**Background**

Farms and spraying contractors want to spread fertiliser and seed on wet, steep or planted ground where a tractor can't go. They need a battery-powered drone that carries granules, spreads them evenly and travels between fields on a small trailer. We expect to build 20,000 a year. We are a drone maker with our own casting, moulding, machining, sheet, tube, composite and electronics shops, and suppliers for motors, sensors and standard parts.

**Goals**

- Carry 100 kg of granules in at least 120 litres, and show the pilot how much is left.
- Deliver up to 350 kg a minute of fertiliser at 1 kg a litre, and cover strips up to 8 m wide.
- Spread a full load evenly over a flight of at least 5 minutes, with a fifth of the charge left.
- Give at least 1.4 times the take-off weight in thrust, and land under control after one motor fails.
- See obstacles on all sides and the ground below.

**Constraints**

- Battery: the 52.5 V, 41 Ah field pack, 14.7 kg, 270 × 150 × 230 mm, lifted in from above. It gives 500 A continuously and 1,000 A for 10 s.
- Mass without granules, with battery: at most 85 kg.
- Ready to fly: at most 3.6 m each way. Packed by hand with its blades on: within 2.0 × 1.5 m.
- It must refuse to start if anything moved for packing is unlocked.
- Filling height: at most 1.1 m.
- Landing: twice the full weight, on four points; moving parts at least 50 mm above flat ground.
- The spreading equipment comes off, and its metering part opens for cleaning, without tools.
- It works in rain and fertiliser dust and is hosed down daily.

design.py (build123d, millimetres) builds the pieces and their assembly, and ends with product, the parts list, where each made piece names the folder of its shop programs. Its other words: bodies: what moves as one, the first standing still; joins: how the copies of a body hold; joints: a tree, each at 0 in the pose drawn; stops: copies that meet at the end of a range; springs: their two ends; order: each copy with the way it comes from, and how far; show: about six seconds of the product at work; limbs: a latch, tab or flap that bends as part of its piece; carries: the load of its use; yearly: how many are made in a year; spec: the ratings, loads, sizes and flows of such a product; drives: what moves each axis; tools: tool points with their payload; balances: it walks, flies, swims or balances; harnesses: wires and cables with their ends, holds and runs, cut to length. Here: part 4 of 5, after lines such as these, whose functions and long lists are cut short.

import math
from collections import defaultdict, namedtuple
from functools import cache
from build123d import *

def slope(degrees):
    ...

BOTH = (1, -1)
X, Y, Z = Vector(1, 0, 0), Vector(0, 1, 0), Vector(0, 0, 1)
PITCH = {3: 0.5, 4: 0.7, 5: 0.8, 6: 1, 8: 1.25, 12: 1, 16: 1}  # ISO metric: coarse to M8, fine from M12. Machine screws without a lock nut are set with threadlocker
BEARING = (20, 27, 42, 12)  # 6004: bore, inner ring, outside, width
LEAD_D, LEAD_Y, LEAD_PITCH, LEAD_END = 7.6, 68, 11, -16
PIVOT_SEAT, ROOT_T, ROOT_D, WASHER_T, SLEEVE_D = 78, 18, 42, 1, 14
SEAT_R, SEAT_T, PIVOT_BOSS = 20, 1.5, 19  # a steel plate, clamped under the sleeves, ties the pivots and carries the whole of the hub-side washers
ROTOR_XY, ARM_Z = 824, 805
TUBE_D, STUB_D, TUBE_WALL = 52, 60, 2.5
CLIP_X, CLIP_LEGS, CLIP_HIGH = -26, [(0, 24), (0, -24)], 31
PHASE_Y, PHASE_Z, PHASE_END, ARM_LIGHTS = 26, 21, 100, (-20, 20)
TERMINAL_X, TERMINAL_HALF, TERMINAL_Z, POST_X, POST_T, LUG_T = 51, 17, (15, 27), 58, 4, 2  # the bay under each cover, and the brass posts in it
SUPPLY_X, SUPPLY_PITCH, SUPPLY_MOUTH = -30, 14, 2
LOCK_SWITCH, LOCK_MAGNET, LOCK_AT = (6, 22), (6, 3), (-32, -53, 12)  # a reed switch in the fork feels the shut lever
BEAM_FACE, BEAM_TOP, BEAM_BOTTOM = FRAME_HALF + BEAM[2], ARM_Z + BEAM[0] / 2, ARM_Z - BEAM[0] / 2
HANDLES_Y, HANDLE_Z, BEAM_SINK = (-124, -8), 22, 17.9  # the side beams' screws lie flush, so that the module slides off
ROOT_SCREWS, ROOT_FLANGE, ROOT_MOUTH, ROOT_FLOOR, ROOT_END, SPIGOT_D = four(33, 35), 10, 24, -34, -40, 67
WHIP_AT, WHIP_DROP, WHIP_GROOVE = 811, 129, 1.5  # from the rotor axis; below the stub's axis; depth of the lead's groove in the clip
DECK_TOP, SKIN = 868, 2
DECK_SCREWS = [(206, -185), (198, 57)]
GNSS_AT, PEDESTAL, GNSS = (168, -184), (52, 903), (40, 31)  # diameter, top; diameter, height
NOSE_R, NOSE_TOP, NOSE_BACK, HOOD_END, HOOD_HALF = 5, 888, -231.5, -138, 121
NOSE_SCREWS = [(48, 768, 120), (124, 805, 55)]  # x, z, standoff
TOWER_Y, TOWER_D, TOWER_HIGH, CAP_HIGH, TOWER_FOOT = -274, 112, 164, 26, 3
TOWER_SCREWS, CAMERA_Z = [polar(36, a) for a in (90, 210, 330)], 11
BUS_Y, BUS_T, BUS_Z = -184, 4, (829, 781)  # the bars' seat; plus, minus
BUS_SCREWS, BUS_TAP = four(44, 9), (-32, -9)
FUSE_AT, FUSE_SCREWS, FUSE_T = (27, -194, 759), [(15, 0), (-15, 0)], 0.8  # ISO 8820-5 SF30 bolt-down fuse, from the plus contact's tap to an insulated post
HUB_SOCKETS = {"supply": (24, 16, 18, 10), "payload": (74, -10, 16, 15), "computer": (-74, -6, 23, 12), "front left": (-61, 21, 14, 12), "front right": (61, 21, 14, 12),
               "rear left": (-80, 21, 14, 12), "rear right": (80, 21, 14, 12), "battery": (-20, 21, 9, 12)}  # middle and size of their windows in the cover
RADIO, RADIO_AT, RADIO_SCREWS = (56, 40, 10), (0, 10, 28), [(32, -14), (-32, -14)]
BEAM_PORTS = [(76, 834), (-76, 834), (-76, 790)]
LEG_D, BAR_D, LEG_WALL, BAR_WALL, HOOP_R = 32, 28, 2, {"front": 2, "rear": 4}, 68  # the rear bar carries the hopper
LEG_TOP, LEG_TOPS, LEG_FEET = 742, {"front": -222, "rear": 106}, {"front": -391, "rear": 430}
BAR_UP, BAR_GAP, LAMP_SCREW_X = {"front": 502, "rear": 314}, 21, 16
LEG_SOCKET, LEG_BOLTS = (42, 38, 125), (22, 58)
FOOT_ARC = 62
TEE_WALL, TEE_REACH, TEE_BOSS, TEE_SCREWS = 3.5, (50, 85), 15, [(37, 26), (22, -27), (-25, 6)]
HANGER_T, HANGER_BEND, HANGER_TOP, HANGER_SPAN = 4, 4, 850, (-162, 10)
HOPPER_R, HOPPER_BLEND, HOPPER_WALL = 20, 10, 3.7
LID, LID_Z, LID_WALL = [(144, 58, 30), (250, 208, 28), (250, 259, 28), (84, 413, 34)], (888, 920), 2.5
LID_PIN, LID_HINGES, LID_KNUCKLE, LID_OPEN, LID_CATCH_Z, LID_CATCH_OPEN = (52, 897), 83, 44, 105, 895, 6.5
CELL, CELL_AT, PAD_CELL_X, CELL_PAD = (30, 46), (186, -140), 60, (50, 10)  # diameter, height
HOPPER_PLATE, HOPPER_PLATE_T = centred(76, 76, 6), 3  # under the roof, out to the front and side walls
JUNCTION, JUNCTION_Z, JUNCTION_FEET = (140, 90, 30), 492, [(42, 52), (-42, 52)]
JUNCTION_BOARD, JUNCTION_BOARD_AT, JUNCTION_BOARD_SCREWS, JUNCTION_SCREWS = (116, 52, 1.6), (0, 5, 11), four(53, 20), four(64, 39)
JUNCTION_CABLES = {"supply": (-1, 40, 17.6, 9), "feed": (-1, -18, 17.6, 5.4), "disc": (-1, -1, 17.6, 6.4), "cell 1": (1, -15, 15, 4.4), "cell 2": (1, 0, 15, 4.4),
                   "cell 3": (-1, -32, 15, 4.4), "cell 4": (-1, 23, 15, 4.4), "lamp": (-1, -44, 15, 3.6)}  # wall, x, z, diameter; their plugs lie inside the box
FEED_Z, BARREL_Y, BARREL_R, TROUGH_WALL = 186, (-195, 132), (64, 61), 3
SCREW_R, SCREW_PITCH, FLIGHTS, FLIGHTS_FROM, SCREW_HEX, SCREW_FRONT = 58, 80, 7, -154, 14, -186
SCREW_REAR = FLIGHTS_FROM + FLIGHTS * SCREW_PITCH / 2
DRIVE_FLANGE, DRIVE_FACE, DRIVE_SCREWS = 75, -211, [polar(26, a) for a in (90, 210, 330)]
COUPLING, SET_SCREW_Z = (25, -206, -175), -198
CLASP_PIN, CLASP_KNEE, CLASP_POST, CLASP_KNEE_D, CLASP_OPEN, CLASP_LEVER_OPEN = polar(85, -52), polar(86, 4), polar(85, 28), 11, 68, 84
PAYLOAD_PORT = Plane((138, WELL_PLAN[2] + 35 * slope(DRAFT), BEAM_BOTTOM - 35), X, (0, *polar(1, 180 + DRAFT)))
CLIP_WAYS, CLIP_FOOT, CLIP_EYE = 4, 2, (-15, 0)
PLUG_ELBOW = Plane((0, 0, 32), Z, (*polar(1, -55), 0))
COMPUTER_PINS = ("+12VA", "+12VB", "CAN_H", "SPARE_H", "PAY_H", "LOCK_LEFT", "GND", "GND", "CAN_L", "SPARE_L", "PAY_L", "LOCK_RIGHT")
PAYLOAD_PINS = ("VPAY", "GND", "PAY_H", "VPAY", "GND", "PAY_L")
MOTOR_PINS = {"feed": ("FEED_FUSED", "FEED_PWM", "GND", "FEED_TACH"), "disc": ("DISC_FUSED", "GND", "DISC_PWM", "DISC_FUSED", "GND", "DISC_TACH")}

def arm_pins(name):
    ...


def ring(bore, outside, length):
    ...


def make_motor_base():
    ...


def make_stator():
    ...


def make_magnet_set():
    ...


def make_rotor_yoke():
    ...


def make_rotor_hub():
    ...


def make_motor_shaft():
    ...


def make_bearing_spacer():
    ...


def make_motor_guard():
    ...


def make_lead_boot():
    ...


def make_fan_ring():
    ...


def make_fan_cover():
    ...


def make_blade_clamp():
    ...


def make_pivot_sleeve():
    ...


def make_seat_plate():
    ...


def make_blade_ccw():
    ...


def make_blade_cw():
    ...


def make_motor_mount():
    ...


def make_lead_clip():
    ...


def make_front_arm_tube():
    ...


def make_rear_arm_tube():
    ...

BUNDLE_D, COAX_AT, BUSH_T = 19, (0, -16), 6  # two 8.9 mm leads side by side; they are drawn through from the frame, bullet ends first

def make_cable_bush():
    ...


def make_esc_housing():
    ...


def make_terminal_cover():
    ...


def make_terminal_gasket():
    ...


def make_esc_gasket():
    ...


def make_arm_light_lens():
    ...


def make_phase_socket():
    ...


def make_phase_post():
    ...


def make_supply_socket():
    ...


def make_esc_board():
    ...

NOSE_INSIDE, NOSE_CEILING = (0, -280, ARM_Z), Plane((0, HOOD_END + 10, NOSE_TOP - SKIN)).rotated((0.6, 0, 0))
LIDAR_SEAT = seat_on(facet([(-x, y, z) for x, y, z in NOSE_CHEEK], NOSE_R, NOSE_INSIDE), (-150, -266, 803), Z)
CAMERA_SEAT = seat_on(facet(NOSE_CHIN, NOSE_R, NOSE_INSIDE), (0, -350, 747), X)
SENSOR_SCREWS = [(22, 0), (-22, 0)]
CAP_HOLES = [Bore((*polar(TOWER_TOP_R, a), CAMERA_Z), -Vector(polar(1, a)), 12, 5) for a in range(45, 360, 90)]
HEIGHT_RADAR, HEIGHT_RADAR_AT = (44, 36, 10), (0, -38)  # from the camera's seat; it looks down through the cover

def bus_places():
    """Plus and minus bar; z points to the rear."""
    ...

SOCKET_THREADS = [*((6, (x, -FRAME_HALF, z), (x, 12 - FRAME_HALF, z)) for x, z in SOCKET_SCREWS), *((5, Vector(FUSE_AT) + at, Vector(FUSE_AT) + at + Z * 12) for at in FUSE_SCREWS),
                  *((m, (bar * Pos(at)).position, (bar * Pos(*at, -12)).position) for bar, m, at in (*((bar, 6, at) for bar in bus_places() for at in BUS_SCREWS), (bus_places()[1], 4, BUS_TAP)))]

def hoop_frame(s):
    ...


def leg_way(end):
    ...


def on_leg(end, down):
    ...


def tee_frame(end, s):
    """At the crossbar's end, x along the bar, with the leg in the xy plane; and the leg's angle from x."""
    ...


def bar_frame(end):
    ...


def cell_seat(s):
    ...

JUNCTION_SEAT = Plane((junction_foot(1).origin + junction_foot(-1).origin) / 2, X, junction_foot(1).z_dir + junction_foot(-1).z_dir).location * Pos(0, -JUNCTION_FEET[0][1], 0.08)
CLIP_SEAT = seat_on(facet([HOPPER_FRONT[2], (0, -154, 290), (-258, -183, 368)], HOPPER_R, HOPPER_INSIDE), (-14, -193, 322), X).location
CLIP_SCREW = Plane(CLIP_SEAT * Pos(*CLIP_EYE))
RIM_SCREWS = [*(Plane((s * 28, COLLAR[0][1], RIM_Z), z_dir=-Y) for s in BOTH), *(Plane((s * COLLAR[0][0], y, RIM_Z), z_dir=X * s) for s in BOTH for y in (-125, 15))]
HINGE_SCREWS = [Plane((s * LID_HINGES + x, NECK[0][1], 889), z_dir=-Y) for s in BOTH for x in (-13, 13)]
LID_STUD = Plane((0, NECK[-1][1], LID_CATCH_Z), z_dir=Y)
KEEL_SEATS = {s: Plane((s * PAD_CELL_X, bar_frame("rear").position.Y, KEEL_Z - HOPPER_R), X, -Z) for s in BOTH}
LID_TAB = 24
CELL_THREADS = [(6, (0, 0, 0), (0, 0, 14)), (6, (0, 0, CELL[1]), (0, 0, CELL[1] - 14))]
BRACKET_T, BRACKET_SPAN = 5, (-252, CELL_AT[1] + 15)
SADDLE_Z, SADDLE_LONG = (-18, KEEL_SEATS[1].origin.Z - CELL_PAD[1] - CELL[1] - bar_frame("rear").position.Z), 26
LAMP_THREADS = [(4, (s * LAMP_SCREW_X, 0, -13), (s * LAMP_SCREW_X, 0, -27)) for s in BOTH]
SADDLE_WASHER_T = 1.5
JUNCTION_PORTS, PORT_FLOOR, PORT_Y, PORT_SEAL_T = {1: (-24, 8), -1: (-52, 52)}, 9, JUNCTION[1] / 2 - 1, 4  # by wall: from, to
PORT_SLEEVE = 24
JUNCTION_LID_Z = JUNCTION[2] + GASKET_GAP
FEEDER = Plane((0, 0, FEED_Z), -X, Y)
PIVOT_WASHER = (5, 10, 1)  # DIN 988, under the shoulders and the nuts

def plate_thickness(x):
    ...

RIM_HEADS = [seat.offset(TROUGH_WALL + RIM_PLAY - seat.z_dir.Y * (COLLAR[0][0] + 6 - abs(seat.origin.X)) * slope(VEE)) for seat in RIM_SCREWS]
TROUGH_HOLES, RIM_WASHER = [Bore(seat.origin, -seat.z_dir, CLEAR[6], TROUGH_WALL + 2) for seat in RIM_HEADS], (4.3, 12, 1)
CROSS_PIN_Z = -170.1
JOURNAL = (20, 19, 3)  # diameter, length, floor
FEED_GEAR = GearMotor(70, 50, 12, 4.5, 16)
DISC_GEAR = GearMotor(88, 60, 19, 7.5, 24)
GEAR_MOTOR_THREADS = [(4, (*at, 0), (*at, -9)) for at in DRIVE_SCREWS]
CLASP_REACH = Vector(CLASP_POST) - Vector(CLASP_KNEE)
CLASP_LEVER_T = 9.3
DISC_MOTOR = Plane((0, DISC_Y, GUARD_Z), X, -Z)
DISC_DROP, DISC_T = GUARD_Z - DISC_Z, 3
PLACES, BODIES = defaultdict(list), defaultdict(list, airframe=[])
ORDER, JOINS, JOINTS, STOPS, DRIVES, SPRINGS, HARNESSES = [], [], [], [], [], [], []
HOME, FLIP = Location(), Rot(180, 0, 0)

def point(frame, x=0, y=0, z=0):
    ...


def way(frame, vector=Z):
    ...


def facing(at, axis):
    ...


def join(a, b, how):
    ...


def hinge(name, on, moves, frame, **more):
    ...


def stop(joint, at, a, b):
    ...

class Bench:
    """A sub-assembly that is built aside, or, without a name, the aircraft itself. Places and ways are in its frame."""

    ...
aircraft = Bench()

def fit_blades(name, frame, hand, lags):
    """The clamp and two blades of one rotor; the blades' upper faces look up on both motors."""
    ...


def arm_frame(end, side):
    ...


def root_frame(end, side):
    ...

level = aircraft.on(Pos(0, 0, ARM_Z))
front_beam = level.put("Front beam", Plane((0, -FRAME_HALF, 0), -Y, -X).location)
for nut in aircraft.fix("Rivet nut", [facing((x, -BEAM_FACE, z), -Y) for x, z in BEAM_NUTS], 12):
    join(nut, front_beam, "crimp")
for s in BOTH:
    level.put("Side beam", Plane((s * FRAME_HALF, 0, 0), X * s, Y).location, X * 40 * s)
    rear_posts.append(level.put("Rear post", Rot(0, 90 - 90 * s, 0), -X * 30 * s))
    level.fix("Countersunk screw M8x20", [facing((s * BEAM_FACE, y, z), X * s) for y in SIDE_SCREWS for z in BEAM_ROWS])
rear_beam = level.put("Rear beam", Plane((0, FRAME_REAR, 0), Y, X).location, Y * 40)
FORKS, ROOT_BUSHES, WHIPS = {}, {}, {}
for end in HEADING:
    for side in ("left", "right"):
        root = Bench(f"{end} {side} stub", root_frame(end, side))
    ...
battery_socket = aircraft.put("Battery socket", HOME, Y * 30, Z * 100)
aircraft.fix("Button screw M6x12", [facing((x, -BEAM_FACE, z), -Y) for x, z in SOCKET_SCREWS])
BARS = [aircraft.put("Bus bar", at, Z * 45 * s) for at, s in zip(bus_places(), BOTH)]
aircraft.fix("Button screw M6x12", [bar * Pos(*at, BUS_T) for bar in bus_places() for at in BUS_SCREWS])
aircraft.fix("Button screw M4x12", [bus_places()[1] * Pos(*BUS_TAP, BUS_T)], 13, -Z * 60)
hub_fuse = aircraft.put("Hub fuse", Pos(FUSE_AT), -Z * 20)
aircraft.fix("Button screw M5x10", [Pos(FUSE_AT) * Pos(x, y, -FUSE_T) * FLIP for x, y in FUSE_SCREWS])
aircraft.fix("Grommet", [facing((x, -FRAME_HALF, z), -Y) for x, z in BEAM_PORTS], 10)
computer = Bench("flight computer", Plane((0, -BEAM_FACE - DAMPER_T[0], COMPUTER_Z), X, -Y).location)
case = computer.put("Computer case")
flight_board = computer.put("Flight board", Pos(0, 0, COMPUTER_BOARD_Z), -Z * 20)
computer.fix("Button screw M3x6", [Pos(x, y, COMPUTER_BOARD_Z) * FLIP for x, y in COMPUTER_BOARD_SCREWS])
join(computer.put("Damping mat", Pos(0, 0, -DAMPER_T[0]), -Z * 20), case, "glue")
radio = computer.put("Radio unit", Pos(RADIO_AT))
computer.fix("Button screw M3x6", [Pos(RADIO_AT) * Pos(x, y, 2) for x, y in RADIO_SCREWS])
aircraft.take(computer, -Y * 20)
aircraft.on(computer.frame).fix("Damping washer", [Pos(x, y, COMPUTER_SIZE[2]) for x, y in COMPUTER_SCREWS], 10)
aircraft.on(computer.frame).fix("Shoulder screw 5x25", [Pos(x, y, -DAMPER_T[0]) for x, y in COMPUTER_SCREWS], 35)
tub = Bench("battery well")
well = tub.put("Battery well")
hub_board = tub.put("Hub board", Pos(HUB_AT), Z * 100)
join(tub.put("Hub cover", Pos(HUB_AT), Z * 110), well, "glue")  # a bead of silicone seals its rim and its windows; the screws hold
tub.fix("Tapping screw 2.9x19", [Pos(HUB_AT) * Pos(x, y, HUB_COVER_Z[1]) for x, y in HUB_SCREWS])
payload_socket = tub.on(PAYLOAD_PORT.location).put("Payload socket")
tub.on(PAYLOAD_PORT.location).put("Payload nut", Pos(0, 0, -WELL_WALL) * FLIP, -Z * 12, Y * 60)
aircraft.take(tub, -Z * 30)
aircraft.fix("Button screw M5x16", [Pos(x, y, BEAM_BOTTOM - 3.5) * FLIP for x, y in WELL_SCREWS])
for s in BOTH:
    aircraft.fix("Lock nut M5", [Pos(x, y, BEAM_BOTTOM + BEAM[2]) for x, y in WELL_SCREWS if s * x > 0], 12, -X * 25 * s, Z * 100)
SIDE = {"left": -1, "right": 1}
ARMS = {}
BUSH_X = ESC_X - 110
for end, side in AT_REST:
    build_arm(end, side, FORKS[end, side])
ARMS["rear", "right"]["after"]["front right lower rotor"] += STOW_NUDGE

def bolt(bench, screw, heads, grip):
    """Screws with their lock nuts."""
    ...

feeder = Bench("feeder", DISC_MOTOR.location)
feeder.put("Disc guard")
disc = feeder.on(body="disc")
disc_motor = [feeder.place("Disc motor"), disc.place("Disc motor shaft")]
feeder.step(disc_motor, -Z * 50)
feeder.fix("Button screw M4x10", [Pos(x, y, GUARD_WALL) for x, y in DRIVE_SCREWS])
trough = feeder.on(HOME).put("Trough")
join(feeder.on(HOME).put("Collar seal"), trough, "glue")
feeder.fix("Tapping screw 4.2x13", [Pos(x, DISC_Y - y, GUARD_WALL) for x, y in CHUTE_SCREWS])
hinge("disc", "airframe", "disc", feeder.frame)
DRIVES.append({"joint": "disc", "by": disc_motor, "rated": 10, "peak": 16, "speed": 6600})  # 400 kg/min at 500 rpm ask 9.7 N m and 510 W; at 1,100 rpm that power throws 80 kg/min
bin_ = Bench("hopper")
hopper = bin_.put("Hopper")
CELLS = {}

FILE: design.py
for side, s in SIDE.items():
    top = bin_.on(cell_seat(s).location)
    backing = Bench(f"{side} hopper plate", top.frame * Pos(0, 0, -HOPPER_WALL) * FLIP)
    plate = backing.put("Hopper plate")
    join(backing.put("Clinch stud", Pos(0, 0, HOPPER_PLATE_T)), plate, "press")
    top.take(backing, -Z * 17, Vector(-s * CELL_AT[0], 85, -150), -Z * 220)  # through the outlet
    CELLS["front", s] = top.put("Load cell")
    keel = bin_.on(Pos(KEEL_SEATS[s].origin))
    keel.put("Cell pad", Pos(0, 0, -CELL_PAD[1]), -Z * 20)
    keel.put("Hopper washer", Pos(0, 0, HOPPER_WALL), Z * 520)  # through the filler
    keel.put("Lock nut M6", Pos(0, 0, HOPPER_WALL + 1.5), Z * 520)
    CELLS["rear", s] = keel.put("Load cell", Pos(0, 0, -CELL_PAD[1] - CELL[1]), -Z * 20)
junction = bin_.on(JUNCTION_SEAT)
junction_box = junction.put("Junction box")
bolt(junction, "Button screw M4x16", [Pos(x, y, 4.5) for x, y in JUNCTION_FEET], 4.5 + HOPPER_WALL + 0.14)
spreader_board = junction.put("Spreader board", Pos(JUNCTION_BOARD_AT), Z * 30)
junction.fix("Tapping screw 2.9x9.5", [Pos(JUNCTION_BOARD_AT) * Pos(x, y, JUNCTION_BOARD[2]) for x, y in JUNCTION_BOARD_SCREWS])
SEALS = {s: junction.put(f"{wall} cable seal", Plane((0, s * PORT_Y, 0), X, -Y).location, Z * 30) for wall, s in zip(("Upper", "Lower"), BOTH)}
for seal in SEALS.values():
    join(seal, junction_box, "glue")
bolt(bin_, "Cap screw M4x10", [LID_STUD.location], HOPPER_WALL)
for nut in bin_.fix("Rivet nut", [seat.location for seat in (*RIM_SCREWS, CLIP_SCREW)], 12):
    join(nut, hopper, "crimp")
cable_clip = bin_.on(CLIP_SEAT).put("Cable clip")
bin_.fix("Button screw M4x10", [CLIP_SCREW.offset(CLIP_FOOT).location])
knuckles = [bin_.put("Lid hinge", Pos(s * LID_HINGES, 0), -Y * 20) for s in BOTH]
bin_.fix("Button screw M4x10", [seat.location * Pos(0, 0, -HOPPER_WALL) * FLIP for seat in HINGE_SCREWS])
lid = bin_.on(body="lid").put("Lid", HOME, Y * 2, Z * 40)
for knuckle, s in zip(knuckles, BOTH):
    join(bin_.put("Grooved pin 4x55", facing((s * (LID_HINGES - 27.5), *LID_PIN), X * s), X * 56 * s), knuckle, "press")
bin_.take(feeder, -Z * 30)
bin_.fix("Rim washer", [seat.location for seat in RIM_HEADS], 10)
bin_.fix("Button screw M4x12", [seat.offset(RIM_WASHER[2]).location for seat in RIM_HEADS])

module = Bench("spreading module")
module.take(bin_)
for side, s in SIDE.items():
    gear = Bench(f"{side} leg", hoop_frame(s).location)
    hoop, outward = gear.put(f"{side.capitalize()} hoop"), Z * s
    for end, lean in (("front", -1), ("rear", 1)):
        corner = math.degrees(math.acos(abs(leg_way(end).X)))
        at = Pos(LEG_FEET[end] - lean * HOOP_R / slope(corner / 2), HOOP_R) * Rot(0, 0, lean * (FOOT_ARC / 2) - 90)
        join(gear.put("Foot", at, Vector(way(at, X)) * 25), hoop, "glue")
        gear.put("Leg socket", Plane(on_leg(end, 0), Z.cross(leg_way(end)), leg_way(end)).location, leg_way(end) * 130)
    gear.on(HOME).put(f"{side.capitalize()} hanger", HOME, X * 20 * s)
    gear.on(HOME).put(f"{side.capitalize()} cell bracket", HOME, -X * 20 * s)
    for end, screw, extra in (("front", "Button screw M6x55", BRACKET_T), ("rear", "Button screw M6x50", 0)):
        bolt(gear, screw, [facing(on_leg(end, down) + outward * (LEG_SOCKET[1] / 2 + HANGER_T), outward) for down in LEG_BOLTS], LEG_SOCKET[1] + HANGER_T + extra)
    module.take(gear, cell_seat(s).x_dir * 220 * s)
    module.fix("Button screw M6x16", [cell_seat(s).offset(CELL[1] + BRACKET_T).location])
CROSSBARS = {}
for end, lean in (("front", -1), ("rear", 1)):
    bar = Bench(f"{end} crossbar", bar_frame(end))
    CROSSBARS[end] = bar.put(f"{end.capitalize()} crossbar"), bar.frame
    if end == "front":
        lamp = bar.put("Lamp", HOME, -Z * 20)
        bar.fix("Saddle washer", [Pos(s * LAMP_SCREW_X, 0, BAR_D / 2) for s in BOTH], 10)
        bar.fix("Button screw M4x40", [Pos(s * LAMP_SCREW_X, 0, BAR_D / 2 + SADDLE_WASHER_T) for s in BOTH])
    else:
        for s in BOTH:
            bar.put("Cell saddle", Pos(s * PAD_CELL_X, 0), X * 260 * s)
        module.take(bar, Y * 220)
        module.on(bar.frame).fix("Button screw M6x50", [Pos(s * PAD_CELL_X, 0, SADDLE_Z[0]) * FLIP for s in BOTH])
    for outer in (False, True):
        for side, s in SIDE.items():
            tee = module.on(tee_frame(end, s)[0].location)
            first = (way(tee.frame)[1] * lean > 0) == outer
            half = tee.put(f"{end.capitalize()} tee {'A' if first else 'B'}", HOME if first else FLIP, Z * (20 if first else -20))
            join(half, f"{side.capitalize()} hoop-1", "clamp")
            join(half, CROSSBARS[end][0], "clamp")
            if outer:
                tee.fix("Tapping screw 4.2x19", [Pos(x, y, 4.5) for x, y in TEE_SCREWS], 36, -X * 200)
        if end == "front" and not outer:
            module.take(bar, Vector(way(tee.frame)) * math.copysign(40, -way(tee.frame)[1]))

screw = Bench("feed screw", FEEDER.location, "feed screw")
screw_shaft = screw.put("Screw shaft")
join(screw.put("Grooved pin 4x24", facing((0, -12, CROSS_PIN_Z), Y), Y * 24), screw_shaft, "press")
screw.put("Screw cap", HOME, Z * 330)
for k in range(FLIGHTS):
    screw.put("Screw flight", Pos(0, 0, FLIGHTS_FROM + k * SCREW_PITCH / 2) * Rot(0, 0, 180 * k), Z * 300)
screw.put("Tail journal", Pos(0, 0, SCREW_REAR))
screw.put("Journal washer", Pos(0, 0, SCREW_REAR + JOURNAL[2]))
screw.fix("Cap screw M6x16", [Pos(0, 0, SCREW_REAR + JOURNAL[2] + 1.6)])
module.take(screw, -Y * 350)
drive = Bench("feed drive", FEEDER.location)
drive_housing, turning = drive.put("Drive housing"), drive.on(body="feed screw")
feed_motor = [drive.place("Feed motor", Pos(0, 0, DRIVE_FACE)), turning.place("Feed motor shaft", Pos(0, 0, DRIVE_FACE))]
drive.step(feed_motor, -Z * 50)
drive.fix("Button screw M4x10", [Pos(x, y, DRIVE_FACE + 3) for x, y in DRIVE_SCREWS])
turning.put("Drive coupling")
turning.put("Set screw", facing((0, FEED_GEAR.flat + 8, SET_SCREW_Z), Y), Y * 10)
module.take(drive, -Y * 30)
hinge("feed screw", "airframe", "feed screw", FEEDER.location * Pos(0, 0, DRIVE_FACE))
DRIVES.append({"joint": "feed screw", "by": feed_motor, "rated": 5, "peak": 12, "speed": 3600})  # 0.78 litres a turn, filled to 85%: 400 kg/min of compound fertiliser at 1 kg a litre, 300 of urea

for side, s in SIDE.items():
    mouth = module.on(Plane((0, BARREL_Y[0], FEED_Z), X, -Y).location)
    pin, knee, post = (Pos(s * x, y) for x, y in (CLASP_PIN, CLASP_KNEE, CLASP_POST))
    link, name = mouth.on(body=f"{side} clasp"), f"{side} clasp"
    mouth.fix("Pivot washer", [at * Pos(0, 0, -PIVOT_WASHER[2]) for at in (pin, post)], 8)
    keeper = mouth.put("Shoulder screw 6x20", post)
    jaw = link.put(f"{side.capitalize()} clasp", HOME, X * 20 * s)
    mouth.put("Shoulder screw 6x10", pin, Z * 22)
    backs = [at * Pos(0, 0, -plate_thickness(at.position.X) - 0.04) * FLIP for at in (pin, post)]
    mouth.fix("Pivot washer", backs, 9)
    mouth.fix("Lock nut M5", [at * Pos(0, 0, PIVOT_WASHER[2]) for at in backs], 8)
    turn = Rot(0, 90 - 90 * s, 0)
    lever = mouth.on(body=f"{name} lever").put("Clasp lever", knee * Pos(0, 0, 9.8 + CLASP_LEVER_T / 2) * turn * Rot(0, 0, math.degrees(math.atan2(CLASP_REACH.Y, CLASP_REACH.X))), Vector(s * CLASP_REACH.Y, -CLASP_REACH.X))
    washer = link.put("Wave washer", knee * Pos(0, 0, 9.9 + CLASP_LEVER_T))  # drawn flat
    link.put("Shoulder screw 6x10", knee * Pos(0, 0, 9.8), Z * 22)
    hinge(name, "airframe", name, mouth.frame * pin * Pos(0, 0, 5) * turn * FLIP, range=[0, CLASP_OPEN], after={f"{name} lever": CLASP_LEVER_OPEN / 2}, holds_by=[lever, keeper])
    hinge(f"{name} lever", name, f"{name} lever", mouth.frame * knee * Pos(0, 0, 15) * turn * FLIP, range=[0, CLASP_LEVER_OPEN], holds_by=[washer, lever])
    for joint, at, a, b in ((name, 0, jaw, drive_housing), (name, CLASP_OPEN, jaw, drive_housing), (f"{name} lever", 0, lever, keeper), (f"{name} lever", CLASP_LEVER_OPEN, lever, drive_housing)):
        stop(joint, at, a, b)

aircraft.take(module, Y * 30, -Z * 200)
aircraft.fix("Hand screw", [Plane((s * (BEAM_FACE + HANGER_T), y, ARM_Z + HANDLE_Z), Y * s, X * s).location for s in BOTH for y in HANDLES_Y], 20)
payload_plug = aircraft.on(PAYLOAD_PORT.location).put("Payload plug")
junction = aircraft.on(JUNCTION_SEAT)
join(junction.put("Junction gasket", Pos(0, 0, JUNCTION[2]), Z * 5, Y * 100), junction_box, "glue")
junction.put("Junction lid", HOME, Z * 5, Y * 100)
junction.fix("Tapping screw 2.9x9.5", [Pos(x, y, JUNCTION_LID_Z + 2) for x, y in JUNCTION_SCREWS])
hinge("lid", "airframe", "lid", facing((0, *LID_PIN), X), range=[0, LID_OPEN], after={"lid catch": LID_CATCH_OPEN}, holds_by=[lid, "Cap screw M4x10-1"])
stop("lid", 0, lid, hopper)
stop("lid", LID_OPEN, lid, knuckles[0])
LIMBS = [{"name": "lid catch", "of": lid, "box": [[-LID_TAB, 405, LID_Z[0] - 1], [LID_TAB, 430, LID_Z[1] - 6]], "at": [0, LID[-1][1] - 1.5, LID_Z[1] - 6], "axis": [1, 0, 0], "range": [0, LID_CATCH_OPEN]}]


ANTENNAS = {}
for side, s in SIDE.items():
    deck = Bench(f"{side} deck")
    deck.put(f"{side.capitalize()} deck")
    mast = Pos(s * GNSS_AT[0], GNSS_AT[1], PEDESTAL[1])
    ANTENNAS[side] = deck.put("GNSS antenna", mast)
    deck.put("Antenna nut", mast * Pos(0, 0, -SKIN) * FLIP, -Z * 55)
    aircraft.take(deck, Z * 30)
    aircraft.fix("Cap screw M4x25", [Pos(s * x, y, DECK_TOP) for x, y in DECK_SCREWS])

nose = Bench("nose")
nose.put("Nose cover")
tower = nose.on(Pos(0, TOWER_Y, NOSE_TOP))
sensor_head = tower.put("Sensor head")
tower.fix("Button screw M4x12", [Pos(x, y, -NOSE_CEILING.to_local_coords(Vector(x, TOWER_Y + y - 3, NOSE_TOP)).Z) * FLIP for x, y in TOWER_SCREWS])
radome = tower.put("Radome", HOME, Z * 190)
join(radome, sensor_head, "glue")
tower_cap = tower.put("Tower cap", Pos(0, 0, TOWER_HIGH), Z * 30)
join(tower_cap, radome, "glue")
for window in tower.fix("Camera window", [Pos(0, 0, TOWER_HIGH) * facing(b.at, b.along) for b in CAP_HOLES], -10):
    join(window, tower_cap, "glue")
lidar, camera = (nose.on(seat.location).put(piece) for piece, seat in (("Lidar", LIDAR_SEAT), ("Pilot camera", CAMERA_SEAT)))
nose.fix("Button screw M3x8", [seat.location * Pos(x, y, -SKIN) * FLIP for seat in (LIDAR_SEAT, CAMERA_SEAT) for x, y in SENSOR_SCREWS])
chin = nose.on(CAMERA_SEAT.location * Pos(*HEIGHT_RADAR_AT, -SKIN) * FLIP)
height_radar = chin.put("Height radar", HOME, Z * 5, Y * 110)
join(height_radar, "Nose cover-1", "glue")
for piece, (x, z, _) in zip(("Long standoff", "Short standoff"), NOSE_SCREWS):
    aircraft.fix(piece, [facing((s * x, -BEAM_FACE, z), -Y) for s in BOTH], 10)
aircraft.take(nose, -Y * 130)
aircraft.fix("Button screw M4x10", [facing((s * x, -BEAM_FACE - length - SKIN, z), -Y) for x, z, length in NOSE_SCREWS for s in BOTH])

for arm in ARMS.values():
    for rotor in arm["rotors"]:
        fit_blades(*rotor)
battery = aircraft.put("Battery", HOME, Z * 280)
join(battery, rear_beam, "snap")  # by the battery's own catch, which its handle draws back


# Supply: battery, 52.5 V (58.8 V full), 500 A without end and 1,000 A for seconds, with its own switch and fuse, to two bus bars; from them 115 A in hover to each speed controller,
#   and 20 A through a 30 A fuse to the hub.
# Hub: 52.5 V through a 20 A fuse to the spreader; two fused 12 V rails of 3.5 A, either of which carries the flight computer, radio, camera, radars and lidar.
# Buses: CAN to the speed controllers and the battery; SPARE, a second throttle line to the speed controllers; PAY to the spreader alone; SENSE to radars and lidar.
# Each speed controller drives two rotor motors from their phase currents and voltages, 93 A a phase in hover; it stops them when CAN and SPARE are both silent.
# The lock switches of a side lie in series, on an input of the flight computer, which won't start with one open.
# Spreader board: 52.5 V through 8 and 15 A fuses, speed command and tacho for the feed and disc motors, 52.5 V through 1 A for the lamp, 3.3 V for four load cells.

def socket_of(pcb, number, **more):
    return {"board": pcb, "ref": f"J{number}", **more}


def hub_socket(name, **more):
    return socket_of(hub_board, list(HUB_SOCKETS).index(name) + 1, **more)


def end_on(copy, by, frame, at, out, row=None, **more):
    return {"on": copy, "by": by, "at": point(frame, *at), "out": way(frame, out), **({"row": way(frame, row)} if row else {}), **more}


def harness(name, after, ends, *runs, **more):
    HARNESSES.append({"name": name, "after": after, "ends": ends, "runs": list(runs), **more})


def cable(name, after, first, last, via, kind, d, cores=(), holds=None):
    """One jacketed cable; cores are (net, colour, amps), pin to pin."""
    line = {"kind": kind, "d": d, "from": "a", "to": "b"}
    line |= {"cores": [[net, str(k), str(k), *rest] for k, (net, *rest) in enumerate(cores, 1)]} if cores else {"amps": 0.05}
    harness(name, after, {"a": first, "b": last}, ["a", *via, "b"], cables=[line], holds=holds or {})


def loom(name, after, first, last, via, wires, cover=None, holds=None):
    """Single wires (net, size and colour, amps), pin to pin."""
    run = {"via": ["a", *via, "b"], **({"cover": cover} if cover else {})}
    harness(name, after, {"a": first, "b": last}, run, wires=[[net, f"a.{k}", f"b.{k}", *rest] for k, (net, *rest) in enumerate(wires, 1)], holds=holds or {})


def taped(at, along, on=hopper):
    return {"by": "tape", "on": on, "at": list(at), "along": list(along)}


def pair(bus, colours=("white", "blue")):
    return [(f"{bus}_{line}", f"AWG24 PTFE {colour}", 0.05) for line, colour in zip("HL", colours)]


THROTTLE = [*pair("CAN"), *pair("SPARE", ("yellow", "green"))]
ARM_LENGTHS = {"front": (130, 125, 120, 655, 295), "rear": (295, 180, 150, 745, 430)}  # supply to the root; bus to the wall and on to the root; through the fold; to the fork
for (end, side), arm in ARMS.items():
    s, name, root, rear = SIDE[side], f"{end} {side}", root_frame(end, side), end == "rear"
    tails, riser, signal, fold, lock = ARM_LENGTHS[end]
    ends = {pole: end_on(bar, "ring M6", HOME, (s * BUS_SCREWS[0][0], BUS_Y + BUS_T, z + up * (BUS_SCREWS[0][1] if rear else -BUS_SCREWS[0][1])), X * s, Y)
            for pole, bar, z, up in zip(("plus", "minus"), BARS, BUS_Z, BOTH)}
    ends |= {"hub": hub_socket(name, keyed="colour", fitted_in_place=True), "bus": socket_of(arm["pcb"], 2, fitted_in_place=True), "lock": end_on(arm["switch"], "lead", arm["fold"], Vector(LOCK_AT) + Y * LOCK_SWITCH[1], Y, fitted_in_place=True),
             "power": end_on(arm["supply"], "bullet", arm["esc"], (SUPPLY_X, 0, SUPPLY_MOUTH), -Z, -Y, pitch=SUPPLY_PITCH, amps=150, mm2=25)}
    holds = {"root": {"by": ROOT_BUSHES[end, side], "at": point(root, z=ROOT_END + BUSH_T / 2), "along": way(root)},
             "wall": taped((s * 159.8, -54 if rear else -140, 712), Z + Y * rear, well),
             "fork": taped(point(arm["fold"], -65, -30.9, LOCK_AT[2]), way(arm["fold"], X), arm["fork"]),
             "tube": {"by": arm["bush"], "at": point(arm["tip"], BUSH_X + BUSH_T / 2), "along": way(root)}}
    beside = [[[s * 140, -146, ARM_Z + 33 * up], [s * 152, -60, ARM_Z + 20 * up]] if rear else [] for up in BOTH]
    harness(f"{name} arm", arm["switch"], ends, ["plus", tails, *beside[0], "root"], ["minus", tails, *beside[1], "root"],
            {"via": ["hub", riser, "wall", signal, "root"], "cover": "twisted"}, ["root", fold, point(arm["fold"], -30, -14), "tube"], {"via": ["root", lock, point(arm["fold"], -160, -18, 10), "fork", 38, "lock"], "cover": "twisted"},
            ["tube", 105, "power"], {"via": ["tube", 112, "bus"], "cover": "twisted"}, holds=holds,
            wires=[["VBAT", "plus.1", "power.1", "25 mm2 silicone red", 115], ["GND", "minus.1", "power.2", "25 mm2 silicone black", 115],
                   *([net, f"hub.{arm_pins(name).index(net) + 1}", f"bus.{k}", *rest] for k, (net, *rest) in enumerate(THROTTLE, 1)),
                   *([arm_pins(name)[3 * k - 1], f"hub.{3 * k}", f"lock.{k}", "AWG24 PTFE grey", 0.01] for k in (1, 2))])
    for seat, stator, terminal, up, motor, (label, *_) in zip(arm["seats"], arm["stators"], arm["sockets"], BOTH, "BA", arm["rotors"]):
        loom(f"{label} phases", arm["clip"], end_on(stator, "lead", arm["tip"] * seat, (0, LEAD_Y, LEAD_END), -Z, X * up, pitch=LEAD_PITCH),
             end_on(terminal, "bullet", arm["esc"], (PHASE_END, -up * PHASE_Y, PHASE_Z), X, Y * up, pitch=LEAD_PITCH, amps=150, mm2=16),
             [125, point(arm["tip"], CLIP_X, 65, up * 8)], [(motor + phase, "16 mm2 silicone black", 93) for phase in "UVW"])

taps = {"plus": end_on(hub_fuse, "ring M5", Pos(FUSE_AT), (*FUSE_SCREWS[1], -FUSE_T), Y, -Z), "minus": end_on(BARS[1], "ring M4", HOME, point(bus_places()[1], *BUS_TAP, BUS_T), -Z, Y)}
harness("hub supply", "@battery well", {**taps, "hub": hub_socket("supply", by="solder", out=[0, 0, 1])}, ["plus", 105, "hub"], ["minus", 135, "hub"],
        wires=[["VBAT", "plus.1", "hub.2", "6 mm2 silicone red", 20], ["GND", "minus.1", "hub.1", "6 mm2 silicone black", 20]])
loom("battery data", "@battery well", end_on(battery_socket, "lead", HOME, (-12, -200, 764), -Z), hub_socket("battery"), [110], pair("CAN"), "twisted")
loom("computer supply", "@battery well", hub_socket("computer"), socket_of(flight_board, 1, fitted_in_place=True), [85, [-76, -205, 730], "beam", 165, [-76, -230, 790], [-60, -290, 791]],
     [(net, f"AWG22 PTFE {colour}", 3.3) if net[0] in "+G" else (net, f"AWG24 PTFE {colour}", 0.05)
      for net, colour in zip(COMPUTER_PINS, "red orange white yellow violet grey black black blue green brown grey".split())], "braid", {"beam": taped((-76, -202.5, 759), Z, front_beam)})
PAYLOAD_CORES = [(net, colour, 1.5, 9.4) if "_" not in net else (net, colour, 0.25, 0.05) for net, colour in zip(PAYLOAD_PINS, "red black white orange brown blue".split())]
HIGH_CURRENT = {"amps": 13, "mm2": 1.5}  # Mini-Fit Plus contacts
loom("payload outlet", "Payload nut-1", hub_socket("payload", **HIGH_CURRENT), end_on(payload_socket, "solder", PAYLOAD_PORT.location, (0, 0, -10), -Z, X, pitch=3), [115, [105, -185, 728]],
     [(net, f"{mm2} mm2 silicone {colour}", amps) for net, colour, mm2, amps in PAYLOAD_CORES])

RADIO_SEAT = computer.frame * Pos(RADIO_AT)
for number, (side, s) in enumerate(SIDE.items()):
    to_computer = [[s * 84, -205, BEAM_PORTS[0][1]], [s * BEAM_PORTS[0][0], -230, BEAM_PORTS[0][1]], [s * 62, -270, 826]]
    cable(f"{side} satellite antenna", f"@{side} deck", end_on(ANTENNAS[side], "lead", HOME, (s * GNSS_AT[0], GNSS_AT[1], PEDESTAL[1] - 9), -Z), socket_of(flight_board, 6 + number, exit=[0, 0, -1]),
          [75, [s * 160, -190, 862], "beam", 152, [s * 95, -198, 850], *to_computer], "coax 1.13", 1.13, holds={"beam": taped((s * 132, -210, BEAM_TOP + 0.7), -X * s, front_beam)})
    cable(f"{side} radio antenna", "@flight computer", end_on(WHIPS[side], "lead", arm_frame("rear", side), (-WHIP_AT, -s * (STUB_D / 2 + WHIP_GROOVE), 0), Y * s),
          end_on(radio, "U.FL", RADIO_SEAT, (s * 22, 8, RADIO[2]), Z, exit=[s, 0, 0]),
          [675, point(root_frame("rear", side), *COAX_AT, ROOT_END + BUSH_T / 2), [s * 172, -60, 795], [s * 160, -150, 838], *to_computer], "coax 1.13", 1.13)


def nose_loom(name, unit, seat, at, last, via, amps, signals):
    loom(name, "@flight computer", end_on(unit, "JST PH 4", seat, at, Z, X, keyed="colour"), last, via, [("+12V", "AWG24 PTFE red", amps), ("GND", "AWG24 PTFE black", amps), *signals], "twisted")


for name, unit, seat, at, number, via, amps in (("lidar", lidar, LIDAR_SEAT.location * FLIP, (0, 0, 0), 2, [170], 0.5), ("height radar", height_radar, chin.frame, (0, 0, HEIGHT_RADAR[2]), 4, [115], 0.2),
                                                ("radar head", sensor_head, tower.frame * FLIP, (0, 0, 0), 5, [140, [30, -300, 840]], 1.5)):
    nose_loom(name, unit, seat, at, socket_of(flight_board, number, keyed="colour"), via, amps, pair("SENSE"))
nose_loom("radio", radio, RADIO_SEAT, (8, 0, RADIO[2]), socket_of(flight_board, 3, keyed="colour"), [60], 0.9, [("LINK_TX", "AWG24 PTFE yellow", 0.01), ("LINK_RX", "AWG24 PTFE green", 0.01)])
nose_loom("pilot camera", camera, CAMERA_SEAT.location * FLIP, (0, 0, 0), end_on(radio, "JST PH 4", RADIO_SEAT, (-8, 0, RADIO[2]), Z, X, keyed="colour"), [150], 0.35, pair("VIDEO"))

def junction_cable(name, after, first, via, kind, cores, holds, **more):
    """It passes its seal before its plug's housing goes on."""
    wall, x, z, d = JUNCTION_CABLES[name]
    seal = {"by": SEALS[wall], "at": point(JUNCTION_SEAT, x, wall * (PORT_Y + PORT_SLEEVE - 4), z), "along": way(JUNCTION_SEAT, -Y * wall)}
    plug = socket_of(spreader_board, list(JUNCTION_CABLES).index(name) + 1, out=way(JUNCTION_SEAT, Y * wall), fitted_in_place=True, keyed="colour", **more)
    cable(f"spreader {name}", after, first, plug, via, kind, d, cores, {**holds, "seal": seal})


leg_tie = {"tie": "Right hoop-1", "at": list(hoop_frame(1).from_local_coords(on_leg("front", 145) - Z * 21)), "along": way(hoop_frame(1).location, -leg_way("front"))}
junction_cable("supply", payload_plug, end_on(payload_socket, "M17 6", PAYLOAD_PORT.location * PLUG_ELBOW.location, (0, 0, 36), Z, drawn=payload_plug, amps=12),
               [124, [200, -265, 650], "leg", 375, [226, -240, 540], [190, -245, 470], [135, -250, 400], [70, -232, 380], "seal", 32.4], "6x1.5 silicone cable",
               [(net, f"{colour} {mm2} mm2", amps) for net, colour, mm2, amps in PAYLOAD_CORES], {"leg": leg_tie}, **HIGH_CURRENT)
BRIDGE = [("+3V3", "red", 0.01), ("GND", "black", 0.01)]
for number, (end, s) in enumerate([(end, s) for end in ("front", "rear") for s in (-1, 1)], 1):
    if end == "front":
        lead = end_on(CELLS[end, s], "lead", cell_seat(s).location, (-s * CELL[0] / 2, 0, CELL[1] / 2), -X * s)
        holds = {"top": taped((s * 100, -187.9, 611.7), -X * s)}
        via = [96, "top", 141 + 7 * s, [s * 40 - 8, -200, 616], "seal", 31]
    else:
        lead = end_on(CELLS[end, s], "lead", CROSSBARS[end][1], (s * PAD_CELL_X, -CELL[0] / 2, SADDLE_Z[1] + CELL[1] / 2), -Y)
        holds = {"side": taped((s * 130, 0, 287.6), -Y), "front": taped((s * 40, -211.6, 372), Z)}
        via = [330, [s * 110, 150, 325], "side", 330, [s * 110, -170, 276], [s * 42, -200, 322], "front", 62 + s, "seal", 41]
    junction_cable(f"cell {number}", "Rear tee A-2", lead, via, "4x0.14 screened cable", [*BRIDGE, (f"CELL{number}_P", "green", 0.01), (f"CELL{number}_N", "white", 0.01)], holds)
for name, unit, frame, size, kind, amps, x, via in (
        ("feed", feed_motor[0], FEEDER.location * Pos(0, 0, DRIVE_FACE), FEED_GEAR, "4x0.75", 6.7, -CLIP_WAYS, [275, [50, -290, 215], [65, -250, 272], [10, -205, 292], "clip", 120, "seal", 50]),
        ("disc", disc_motor[0], DISC_MOTOR.location, DISC_GEAR, "6x1.0", 5.8, CLIP_WAYS, [345, [50, 165, 220], [122, 60, 262], "side", 145, [118, -150, 280], "corner", 116, [20, -190, 290], "clip", 120, "seal", 32.4])):
    holds = {"clip": {"by": cable_clip, "at": point(CLIP_SEAT, x, 0, 8), "along": way(CLIP_SEAT, Y)}, "side": taped((118, -60, 281.1), -Y), "corner": taped((82, -176, 287.8), -X)}
    cores = [(net, *{"FUSED": ("red", amps), "GND": ("black", amps), "PWM": ("white 0.25 mm2", 0.01), "TACH": ("yellow 0.25 mm2", 0.01)}[net.split("_")[-1]]) for net in MOTOR_PINS[name]]
    junction_cable(name, "@feed drive", end_on(unit, "lead", frame, (0, 0, -size.long - 2), -Z), via, f"{kind} silicone cable", cores,
                   {hold: how for hold, how in holds.items() if hold in via})
junction_cable("lamp", "Rear tee A-2", end_on(lamp, "lead", CROSSBARS["front"][1], (-44, 0, -35), -X), [140, [-74, -258, 430], [-58, -232, 400], "seal", 41], "2x0.22 cable", [("VIN", "red", 0.3), ("LAMP", "black", 0.3)], {})


# Pieces

A380, NYLON, PROFILE, SHEET = "aluminium A380", "PA6-GF30", "aluminium 6061-T6", "aluminium 5052-H32"
PALE, PALE_PAINT, GREY, WHITE = "#cfcecb plastic", "#cfcecb paint", "#a9a7a3 plastic", "#ecebe8 plastic"
BLACK, DARK_PAINT, GRAPHITE, ORANGE = "#242423 plastic", "#2f2f2d paint", "#474745 plastic", "#f0a226 plastic"
FRAMELESS = "frameless outrunner motor 15516, 60 KV, 36 slots, 42 poles, 52 V 4 kW"
FEED_MOTOR = "sealed brushless planetary gear motor 70 mm with driver and Hall sensors, 52 V 350 W, 600 rpm, 5 N m"
DISC_DRIVE = "sealed brushless planetary gear motor 88 mm with driver and Hall sensors, 52 V 600 W, 10 N m up to 500 rpm, 4.5 N m at 1100 rpm"


def made(material, finish, **more):
    return {"material": material, "finish": finish, **more}


def bought(name, material, finish, grams, **more):
    return {"bought": name, "material": material, "finish": finish, "grams": grams, **more}


def thread(m, start, end, male=False):
    return {"male": male, "d": m, "pitch": PITCH[m], "from": list(start), "to": list(end)}


def standoff_threads(length):
    return [thread(4, (0, 0, 0), (0, 0, -8), True), thread(4, (0, 0, length), (0, 0, length - 10))]


PIECES = {
    "Motor base": made(A380, "aluminium"),
    "Stator": bought(FRAMELESS, "copper", "copper", 800),
    "Magnet set": bought(FRAMELESS, "steel", "nickel", 130),
    "Rotor yoke": made("mild steel S235", PALE_PAINT),
    "Rotor hub": made(A380, PALE_PAINT),
    "Motor shaft": made("stainless steel 420", "stainless steel"),
    "Motor guard": made(NYLON, PALE),
    "Lead boot": made(NYLON, PALE),
    "Fan ring": made(NYLON, PALE),
    "Fan cover": made(NYLON, PALE),
    "Blade clamp": made(A380, DARK_PAINT),
    "Pivot sleeve": made("stainless steel 303", "stainless steel"),
    "Seat plate": made("stainless steel 304", "stainless steel"),
    "Blade CCW": made(NYLON, GRAPHITE),
    "Blade CW": made(NYLON, GRAPHITE),
    "Bearing inner ring": {"bought": "BEARING 6004 2RS C3"},
    "Bearing outer ring": {"bought": "BEARING 6004 2RS C3"},
    "Bearing spacer": made(PROFILE, "aluminium"),
    "Shaft washer": bought("large washer ISO 7093 8.4 x 24 x 2", "stainless steel", "stainless steel", 6),
    "Blade washer": bought("PTFE-faced rubber washer 14 x 40, 1.2 free", "rubber EPDM", BLACK, 2),
    "Motor mount": made(A380, DARK_PAINT),
    "Lead clip": made(NYLON, BLACK),
    "Front arm tube": bought("roll-wrapped carbon fibre tube 52 x 2.5 x 546, glass outer ply, ground and drilled", "carbon fibre", GRAPHITE, 325),
    "Rear arm tube": bought("roll-wrapped carbon fibre tube 52 x 2.5 x 520, glass outer ply, ground and drilled", "carbon fibre", GRAPHITE, 310),
    "Cable bush": made("rubber EPDM", "black rubber"),
    "ESC housing": made(A380, PALE_PAINT),
    "ESC gasket": made("foam", "black rubber"),
    "Terminal cover": made(NYLON, PALE),
    "Terminal gasket": made("rubber EPDM", "black rubber"),
    "Arm light lens": made("PC", "clear"),
    "ESC board": made("FR4", "green"),
    "Phase socket": bought("sealed phase lead-through, 3 lugs M4 and 3 bullet sockets 6 mm, 150 A, 250 A peak", "brass", PALE, 35),
    "Phase post": bought("solder-in power terminal M4, 9 x 4, 160 A", "brass", "tin", 2, threads=[thread(4, (0, 0, POST_T), (0, 0, -3))]),
    "Supply socket": bought("board socket for two 7 mm bullet plugs, 150 A, 300 A peak", "brass", BLACK, 14),
    "Thermal pad": bought("insulating thermal gap pad 55 x 96, 0.65 free, 6 W/mK", "silicone", "grey rubber", 10),
    "ESC cradle": made(NYLON, BLACK),
    "Cradle cap": made(NYLON, BLACK),
    "Hinge fork": made(A380, DARK_PAINT),
    "Hinge tongue": made(A380, DARK_PAINT),
    "Hinge pin": made("stainless steel 420", "stainless steel"),
    "Pin washer": bought("large washer ISO 7093 6.4 x 18 x 1.6", "stainless steel", "stainless steel", 3),
    "Hinge bush": bought("flanged composite bush 12 x 14 x 9, flange 20", "bronze", "steel", 4),
    "Stop screw": {"bought": "ISO4026 M6x12", "finish": "stainless steel"},
    "Latch lever": made("stainless steel 304", DARK_PAINT),
    "Latch trigger": made(PROFILE, DARK_PAINT),
    "Trigger spring": made("stainless steel 304", "stainless steel"),
    "Lock switch": bought("sealed reed switch 6 x 22 with leads, 30 V 0.1 A", "PA6", BLACK, 2),
    "Lock magnet": bought("neodymium disc magnet 6 x 3", "steel", "nickel", 0.6),
    "Front post": made(PROFILE, DARK_PAINT),
    "Rear post": made(PROFILE, DARK_PAINT),
    "Side beam": made(PROFILE, DARK_PAINT),
    "Front beam": made(PROFILE, "aluminium"),
    "Rear beam": made(PROFILE, "aluminium"),
    "Root socket": made(A380, DARK_PAINT),
    "Front stub": bought("roll-wrapped carbon fibre tube 60 x 2.5 x 253, glass outer ply, ground and drilled", "carbon fibre", GRAPHITE, 178),
    "Rear stub": bought("roll-wrapped carbon fibre tube 60 x 2.5 x 380, glass outer ply, ground and drilled", "carbon fibre", GRAPHITE, 266),
    "Radio whip": bought("2.4 and 5.8 GHz whip antenna with grooved tube clip", "ABS", BLACK, 45),
    "Right deck": made("ASA", PALE),
    "Left deck": made("ASA", PALE),
    "GNSS antenna": bought("RTK helix antenna 40 x 31, M12 stud", "ABS", GREY, 30, threads=[thread(12, (0, 0, 0), (0, 0, -9), True)]),
    "Antenna nut": bought("panel nut M12", "brass", "nickel", 2, threads=[thread(12, (0, 0, 0), (0, 0, 3))]),
    "Nose cover": made("ASA", PALE),
    "Radome": made("ASA", GREY),
    "Tower cap": made("ASA", GREY),
    "Camera window": bought("tinted glass disc 11.9 x 1.5", "glass", BLACK, 0.4),
    "Sensor head": bought("360 degree millimetre-wave radar with four vision cameras, compass and processor, obstacle list on CAN FD, 12 V 18 W", "aluminium", BLACK, 620, threads=[thread(4, (*at, 0), (*at, 12)) for at in TOWER_SCREWS]),
    "Lidar": bought("dome lidar sensor with processor, obstacle list on CAN FD, 12 V 6 W", "aluminium", GREY, 190, threads=[thread(3, (*at, 0), (*at, 8)) for at in SENSOR_SCREWS]),
    "Pilot camera": bought("pilot view camera module, 100BASE-T1, 12 V 4 W", "aluminium", GREY, 90, threads=[thread(3, (*at, 0), (*at, 8)) for at in SENSOR_SCREWS]),
    "Height radar": bought("radar altimeter module 77 GHz, CAN FD, 12 V 2 W", "ABS", BLACK, 25),
    "Long standoff": bought("hexagon standoff M4 x 120, male and female", "aluminium", "aluminium", 14, threads=standoff_threads(NOSE_SCREWS[0][2])),
    "Short standoff": bought("hexagon standoff M4 x 55, male and female", "aluminium", "aluminium", 6, threads=standoff_threads(NOSE_SCREWS[1][2])),
    "Grommet": bought("rubber grommet 12 x 16 x 3", "rubber EPDM", "black rubber", 1),
    "Battery well": made(NYLON, PALE),
    "Battery": bought("lithium flight battery 14S 52.5 V 41 Ah, with BMS protection, thermistor, fuse and power switch", "PC", PALE, 14700),
    "Battery socket": bought("floating battery connector 60 V 500 A, 1000 A for 10 s, with terminal block and fuse posts", "PBT-GF30 V0", BLACK, 420, threads=[thread(*t) for t in SOCKET_THREADS]),
    "Bus bar": made("copper", "tin"),
    "Hub fuse": bought("bolt-down fuse SF30, 30 A 70 V", "copper", "tin", 4),
    "Hub board": made("FR4", "green"),
    "Hub cover": made("PC V0", BLACK),
    "Flight board": made("FR4", "green"),
    "Computer case": made(A380, "aluminium"),
    "Damping mat": made("foam", "black rubber"),
    "Damping washer": bought("silicone foam washer 5 x 10, 1.4 free", "foam", "black rubber", 0.1),
    "Radio unit": bought("2.4 and 5.8 GHz control and video link unit, two antennas, UART and 100BASE-T1, 12 V 6 W", "aluminium", DARK_PAINT, 45),
    "Right hoop": made(PROFILE, DARK_PAINT),
    "Left hoop": made(PROFILE, DARK_PAINT),
    "Foot": made("rubber EPDM", "black rubber"),
    "Leg socket": made(PROFILE, DARK_PAINT),
    "Front crossbar": made(PROFILE, DARK_PAINT),
    "Rear crossbar": made(PROFILE, DARK_PAINT),
    "Front tee A": made(NYLON, BLACK),
    "Front tee B": made(NYLON, BLACK),
    "Rear tee A": made(NYLON, BLACK),
    "Rear tee B": made(NYLON, BLACK),
    "Right hanger": made(SHEET, DARK_PAINT),
    "Left hanger": made(SHEET, DARK_PAINT),
    "Hand screw": bought("clamping lever M8 x 20 with locking patch", "steel", ORANGE, 30, threads=[thread(8, (0, 0, 0), (0, 0, -20), True)]),
    "Hopper": made("HDPE", WHITE),
    "Lid": made("PP", GREY),
    "Lid hinge": made(PROFILE, "aluminium"),
    "Load cell": bought("strain gauge load cell sensor 100 kg, 5 V, M6", "aluminium", DARK_PAINT, 70, threads=[thread(*t) for t in CELL_THREADS]),
    "Cell pad": bought("rubber mount 50 x 10, studs M6 x 10 and M6 x 15", "rubber EPDM", "black rubber", 45, threads=[thread(6, (0, 0, 0), (0, 0, -10), True), thread(6, (0, 0, CELL_PAD[1]), (0, 0, CELL_PAD[1] + 15), True)]),
    "Hopper washer": bought("large washer 6.4 x 30 x 1.5", "stainless steel", "stainless steel", 8),
    "Hopper plate": made("stainless steel 304", "stainless steel"),
    "Clinch stud": bought("self-clinching stud M6 x 18, heavy head, hardened A286, for stainless sheet", "stainless steel", "stainless steel", 4, threads=[thread(6, (0, 0, -HOPPER_PLATE_T), (0, 0, -18), True)]),
    "Rivet nut": bought("flush rivet nut M4 x 10", "stainless steel", "stainless steel", 1.2, threads=[thread(4, (0, 0, 0), (0, 0, -10))]),
    "Right cell bracket": made(PROFILE, DARK_PAINT),
    "Left cell bracket": made(PROFILE, DARK_PAINT),
    "Cell saddle": made(PROFILE, DARK_PAINT),
    "Lamp": bought("LED work lamp 10 to 80 V 15 W", "aluminium", DARK_PAINT, 110, inside="chrome", threads=[thread(*t) for t in LAMP_THREADS]),
    "Saddle washer": bought("saddle washer 4.5 x 12 for a 28 mm tube", "aluminium", DARK_PAINT, 0.5),
    "Junction box": made(NYLON, BLACK),
    "Junction lid": made(NYLON, BLACK),
    "Junction gasket": made("rubber EPDM", "black rubber"),
    "Upper cable seal": made("rubber EPDM", "black rubber"),
    "Lower cable seal": made("rubber EPDM", "black rubber"),
    "Spreader board": made("FR4", "green"),
    "Trough": made(NYLON, BLACK),
    "Collar seal": bought("self-adhesive EPDM foam tape 12 x 2, 830 long", "foam", "black rubber", 4),
    "Rim washer": bought("large washer ISO 7093 4.3 x 12 x 1", "stainless steel", "stainless steel", 0.8),
    "Screw flight": made("PA6", BLACK),
    "Screw cap": made("PA6", BLACK),
    "Screw shaft": made("stainless steel 303", "stainless steel"),
    "Tail journal": made("acetal (POM)", WHITE),
    "Drive coupling": made("stainless steel 303", "stainless steel"),
    "Set screw": {"bought": "ISO4026 M5x8", "finish": "stainless steel"},
    "Drive housing": made(NYLON, BLACK),
    "Feed motor": bought(FEED_MOTOR, "aluminium", DARK_PAINT, 560, threads=[thread(*t) for t in GEAR_MOTOR_THREADS]),
    "Feed motor shaft": bought(FEED_MOTOR, "steel", "stainless steel", 27),
    "Disc motor": bought(DISC_DRIVE, "aluminium", DARK_PAINT, 1050, threads=[thread(*t) for t in GEAR_MOTOR_THREADS]),
    "Disc motor shaft": bought(DISC_DRIVE, "steel", "stainless steel", 110, threads=[thread(6, (0, 0, DISC_DROP - 0.5), (0, 0, DISC_DROP - 14.5))]),
    "Right clasp": made(NYLON, BLACK),
    "Left clasp": made(NYLON, BLACK),
    "Clasp lever": made(NYLON, BLACK),
    "Wave washer": bought("light wave spring 6.4 x 12 x 0.15, 1.2 free, 20 N/mm", "stainless steel", "stainless steel", 0.2),
    "Pivot washer": bought("support washer DIN 988, 5 x 10 x 1", "stainless steel", "stainless steel", 0.5),
    "Journal washer": {"bought": "ISO7089 M6", "finish": "stainless steel"},
    "Shoulder screw 5x25": bought("shoulder screw 5 x 25, thread M4 x 8", "stainless steel", "stainless steel", 7, threads=[thread(4, (0, 0, 0), (0, 0, -8), True)]),
    "Shoulder screw 6x10": bought("shoulder screw 6 x 10, thread M5 x 12", "stainless steel", "stainless steel", 6, threads=[thread(5, (0, 0, 0), (0, 0, -12), True)]),
    "Shoulder screw 6x20": bought("shoulder screw 6 x 20, thread M5 x 12", "stainless steel", "stainless steel", 8, threads=[thread(5, (0, 0, 0), (0, 0, -12), True)]),
    "Disc guard": made(NYLON, BLACK),
    "Spreading disc": made(NYLON, BLACK),
    "Disc cap": made("stainless steel 304", "stainless steel"),
    "Payload socket": bought("sealed circular panel socket M16, 6 poles, 60 V 12 A a pole", "brass", BLACK, 22, threads=[thread(16, (0, 0, 0), (0, 0, -10), True), thread(16, (0, 0, 3), (0, 0, 12), True)]),
    "Payload nut": bought("panel nut M16", "brass", "nickel", 3, threads=[thread(16, (0, 0, 0), (0, 0, 3))]),
    "Payload plug": bought("sealed circular elbow plug M16, 6 poles, 60 V 12 A a pole", "PA6", BLACK, 35, threads=[thread(16, (0, 0, 3), (0, 0, 12))]),
    "Cable clip": bought("screw-on twin cable clip 5.4 and 6.4", "PA6", BLACK, 2),
    "Button screw M3x6": {"bought": "ISO7380 M3x6", "finish": "stainless steel"},
    "Button screw M3x8": {"bought": "ISO7380 M3x8", "finish": "stainless steel"},
    "Button screw M3x18": {"bought": "ISO7380 M3x18", "finish": "stainless steel"},
    "Button screw M4x8": {"bought": "ISO7380 M4x8", "finish": "stainless steel"},
    "Button screw M4x10": {"bought": "ISO7380 M4x10", "finish": "stainless steel"},
    "Button screw M4x12": {"bought": "ISO7380 M4x12", "finish": "stainless steel"},
    "Button screw M4x16": {"bought": "ISO7380 M4x16", "finish": "stainless steel"},
    "Button screw M4x40": {"bought": "ISO7380 M4x40", "finish": "stainless steel"},
    "Button screw M5x10": {"bought": "ISO7380 M5x10", "finish": "stainless steel"},
    "Button screw M5x16": {"bought": "ISO7380 M5x16", "finish": "stainless steel"},
    "Button screw M5x40": {"bought": "ISO7380 M5x40", "finish": "stainless steel"},
    "Button screw M6x12": {"bought": "ISO7380 M6x12", "finish": "stainless steel"},
    "Button screw M6x16": {"bought": "ISO7380 M6x16", "finish": "stainless steel"},
    "Button screw M6x50": {"bought": "ISO7380 M6x50", "finish": "stainless steel"},
    "Button screw M6x55": {"bought": "ISO7380 M6x55", "finish": "stainless steel"},
    "Button screw M8x12": {"bought": "ISO7380 M8x12", "finish": "stainless steel"},
    "Button screw M8x16": {"bought": "ISO7380 M8x16", "finish": "stainless steel"},
    "Cap screw M3x8": {"bought": "ISO4762 M3x8", "finish": "stainless steel"},
    "Cap screw M4x10": {"bought": "ISO4762 M4x10", "finish": "stainless steel"},
    "Cap screw M4x25": {"bought": "ISO4762 M4x25", "finish": "stainless steel"},
    "Cap screw M5x70": {"bought": "ISO4762 M5x70", "finish": "stainless steel"},
    "Cap screw M5x80": {"bought": "ISO4762 M5x80", "finish": "stainless steel"},
    "Cap screw M6x16": {"bought": "ISO4762 M6x16", "finish": "stainless steel"},
    "Cap screw M6x20": {"bought": "ISO4762 M6x20", "finish": "stainless steel"},
    "Cap screw M8x45": {"bought": "ISO4762 M8x45", "finish": "stainless steel"},
    "Countersunk screw M8x20": {"bought": "ISO10642 M8x20", "finish": "stainless steel"},
    "Grooved pin 4x24": bought("centre-grooved pin ISO 8742, 4 x 24", "stainless steel", "stainless steel", 2.4),
    "Grooved pin 4x55": bought("centre-grooved pin ISO 8742, 4 x 55", "stainless steel", "stainless steel", 5.5),
    "Grooved pin 5x8": bought("grooved pin ISO 8744, 5 x 8", "stainless steel", "stainless steel", 1.2),
    "Grooved pin 6x45": bought("centre-grooved pin ISO 8742, 6 x 45", "stainless steel", "stainless steel", 10.0),
    "Grooved pin 8x12": bought("grooved pin ISO 8744, 8 x 12", "stainless steel", "stainless steel", 4.7),
    "Lock nut M4": {"bought": "ISO10511 M4", "finish": "stainless steel"},
    "Lock nut M5": {"bought": "ISO7040 M5", "finish": "stainless steel"},
    "Lock nut M6": {"bought": "ISO7040 M6", "finish": "stainless steel"},
    "Tapping screw 2.9x6.5": {"bought": "TAPPING 2.9x6.5", "finish": "stainless steel"},
    "Tapping screw 2.9x9.5": {"bought": "TAPPING 2.9x9.5", "finish": "stainless steel"},
    "Tapping screw 2.9x19": {"bought": "TAPPING 2.9x19", "finish": "stainless steel"},
    "Tapping screw 3.5x9.5": {"bought": "TAPPING 3.5x9.5", "finish": "stainless steel"},
    "Tapping screw 4.2x13": {"bought": "TAPPING 4.2x13", "finish": "stainless steel"},
    "Tapping screw 4.2x19": {"bought": "TAPPING 4.2x19", "finish": "stainless steel"},
}

if __name__ == "__main__":
    assembly = Compound(children=[
        *[at * make_motor_base() for at in PLACES["Motor base"]],  # Motor base
        *[at * make_stator() for at in PLACES["Stator"]],  # Stator
        *[at * make_magnet_set() for at in PLACES["Magnet set"]],  # Magnet set
        *[at * make_rotor_yoke() for at in PLACES["Rotor yoke"]],  # Rotor yoke
        *[at * make_rotor_hub() for at in PLACES["Rotor hub"]],  # Rotor hub
        *[at * make_motor_shaft() for at in PLACES["Motor shaft"]],  # Motor shaft
        *[at * make_motor_guard() for at in PLACES["Motor guard"]],  # Motor guard
        *[at * make_lead_boot() for at in PLACES["Lead boot"]],  # Lead boot
        *[at * make_fan_ring() for at in PLACES["Fan ring"]],  # Fan ring
        *[at * make_fan_cover() for at in PLACES["Fan cover"]],  # Fan cover
        *[at * make_blade_clamp() for at in PLACES["Blade clamp"]],  # Blade clamp
        *[at * make_pivot_sleeve() for at in PLACES["Pivot sleeve"]],  # Pivot sleeve
        *[at * make_seat_plate() for at in PLACES["Seat plate"]],  # Seat plate
        *[at * make_blade_ccw() for at in PLACES["Blade CCW"]],  # Blade CCW
        *[at * make_blade_cw() for at in PLACES["Blade CW"]],  # Blade CW
        *[at * ring(BEARING[0], BEARING[1], BEARING[3]) for at in PLACES["Bearing inner ring"]],  # Bearing inner ring
        *[at * ring(BEARING[1] + 0.1, BEARING[2], BEARING[3]) for at in PLACES["Bearing outer ring"]],  # Bearing outer ring
        *[at * make_bearing_spacer() for at in PLACES["Bearing spacer"]],  # Bearing spacer
        *[at * ring(8.4, 24, 2) for at in PLACES["Shaft washer"]],  # Shaft washer
        *[at * ring(SLEEVE_D, 2 * SEAT_R, WASHER_T) for at in PLACES["Blade washer"]],  # Blade washer
        *[at * make_motor_mount() for at in PLACES["Motor mount"]],  # Motor mount
        *[at * make_lead_clip() for at in PLACES["Lead clip"]],  # Lead clip
        *[at * make_front_arm_tube() for at in PLACES["Front arm tube"]],  # Front arm tube
        *[at * make_rear_arm_tube() for at in PLACES["Rear arm tube"]],  # Rear arm tube
        *[at * make_cable_bush() for at in PLACES["Cable bush"]],  # Cable bush
        *[at * make_esc_housing() for at in PLACES["ESC housing"]],  # ESC housing
        *[at * make_esc_gasket() for at in PLACES["ESC gasket"]],  # ESC gasket
        *[at * make_terminal_cover() for at in PLACES["Terminal cover"]],  # Terminal cover
        *[at * make_terminal_gasket() for at in PLACES["Terminal gasket"]],  # Terminal gasket
        *[at * make_arm_light_lens() for at in PLACES["Arm light lens"]],  # Arm light lens
        *[at * make_esc_board() for at in PLACES["ESC board"]],  # ESC board
        *[at * make_phase_socket() for at in PLACES["Phase socket"]],  # Phase socket
        *[at * make_phase_post() for at in PLACES["Phase post"]],  # Phase post
        *[at * make_supply_socket() for at in PLACES["Supply socket"]],  # Supply socket
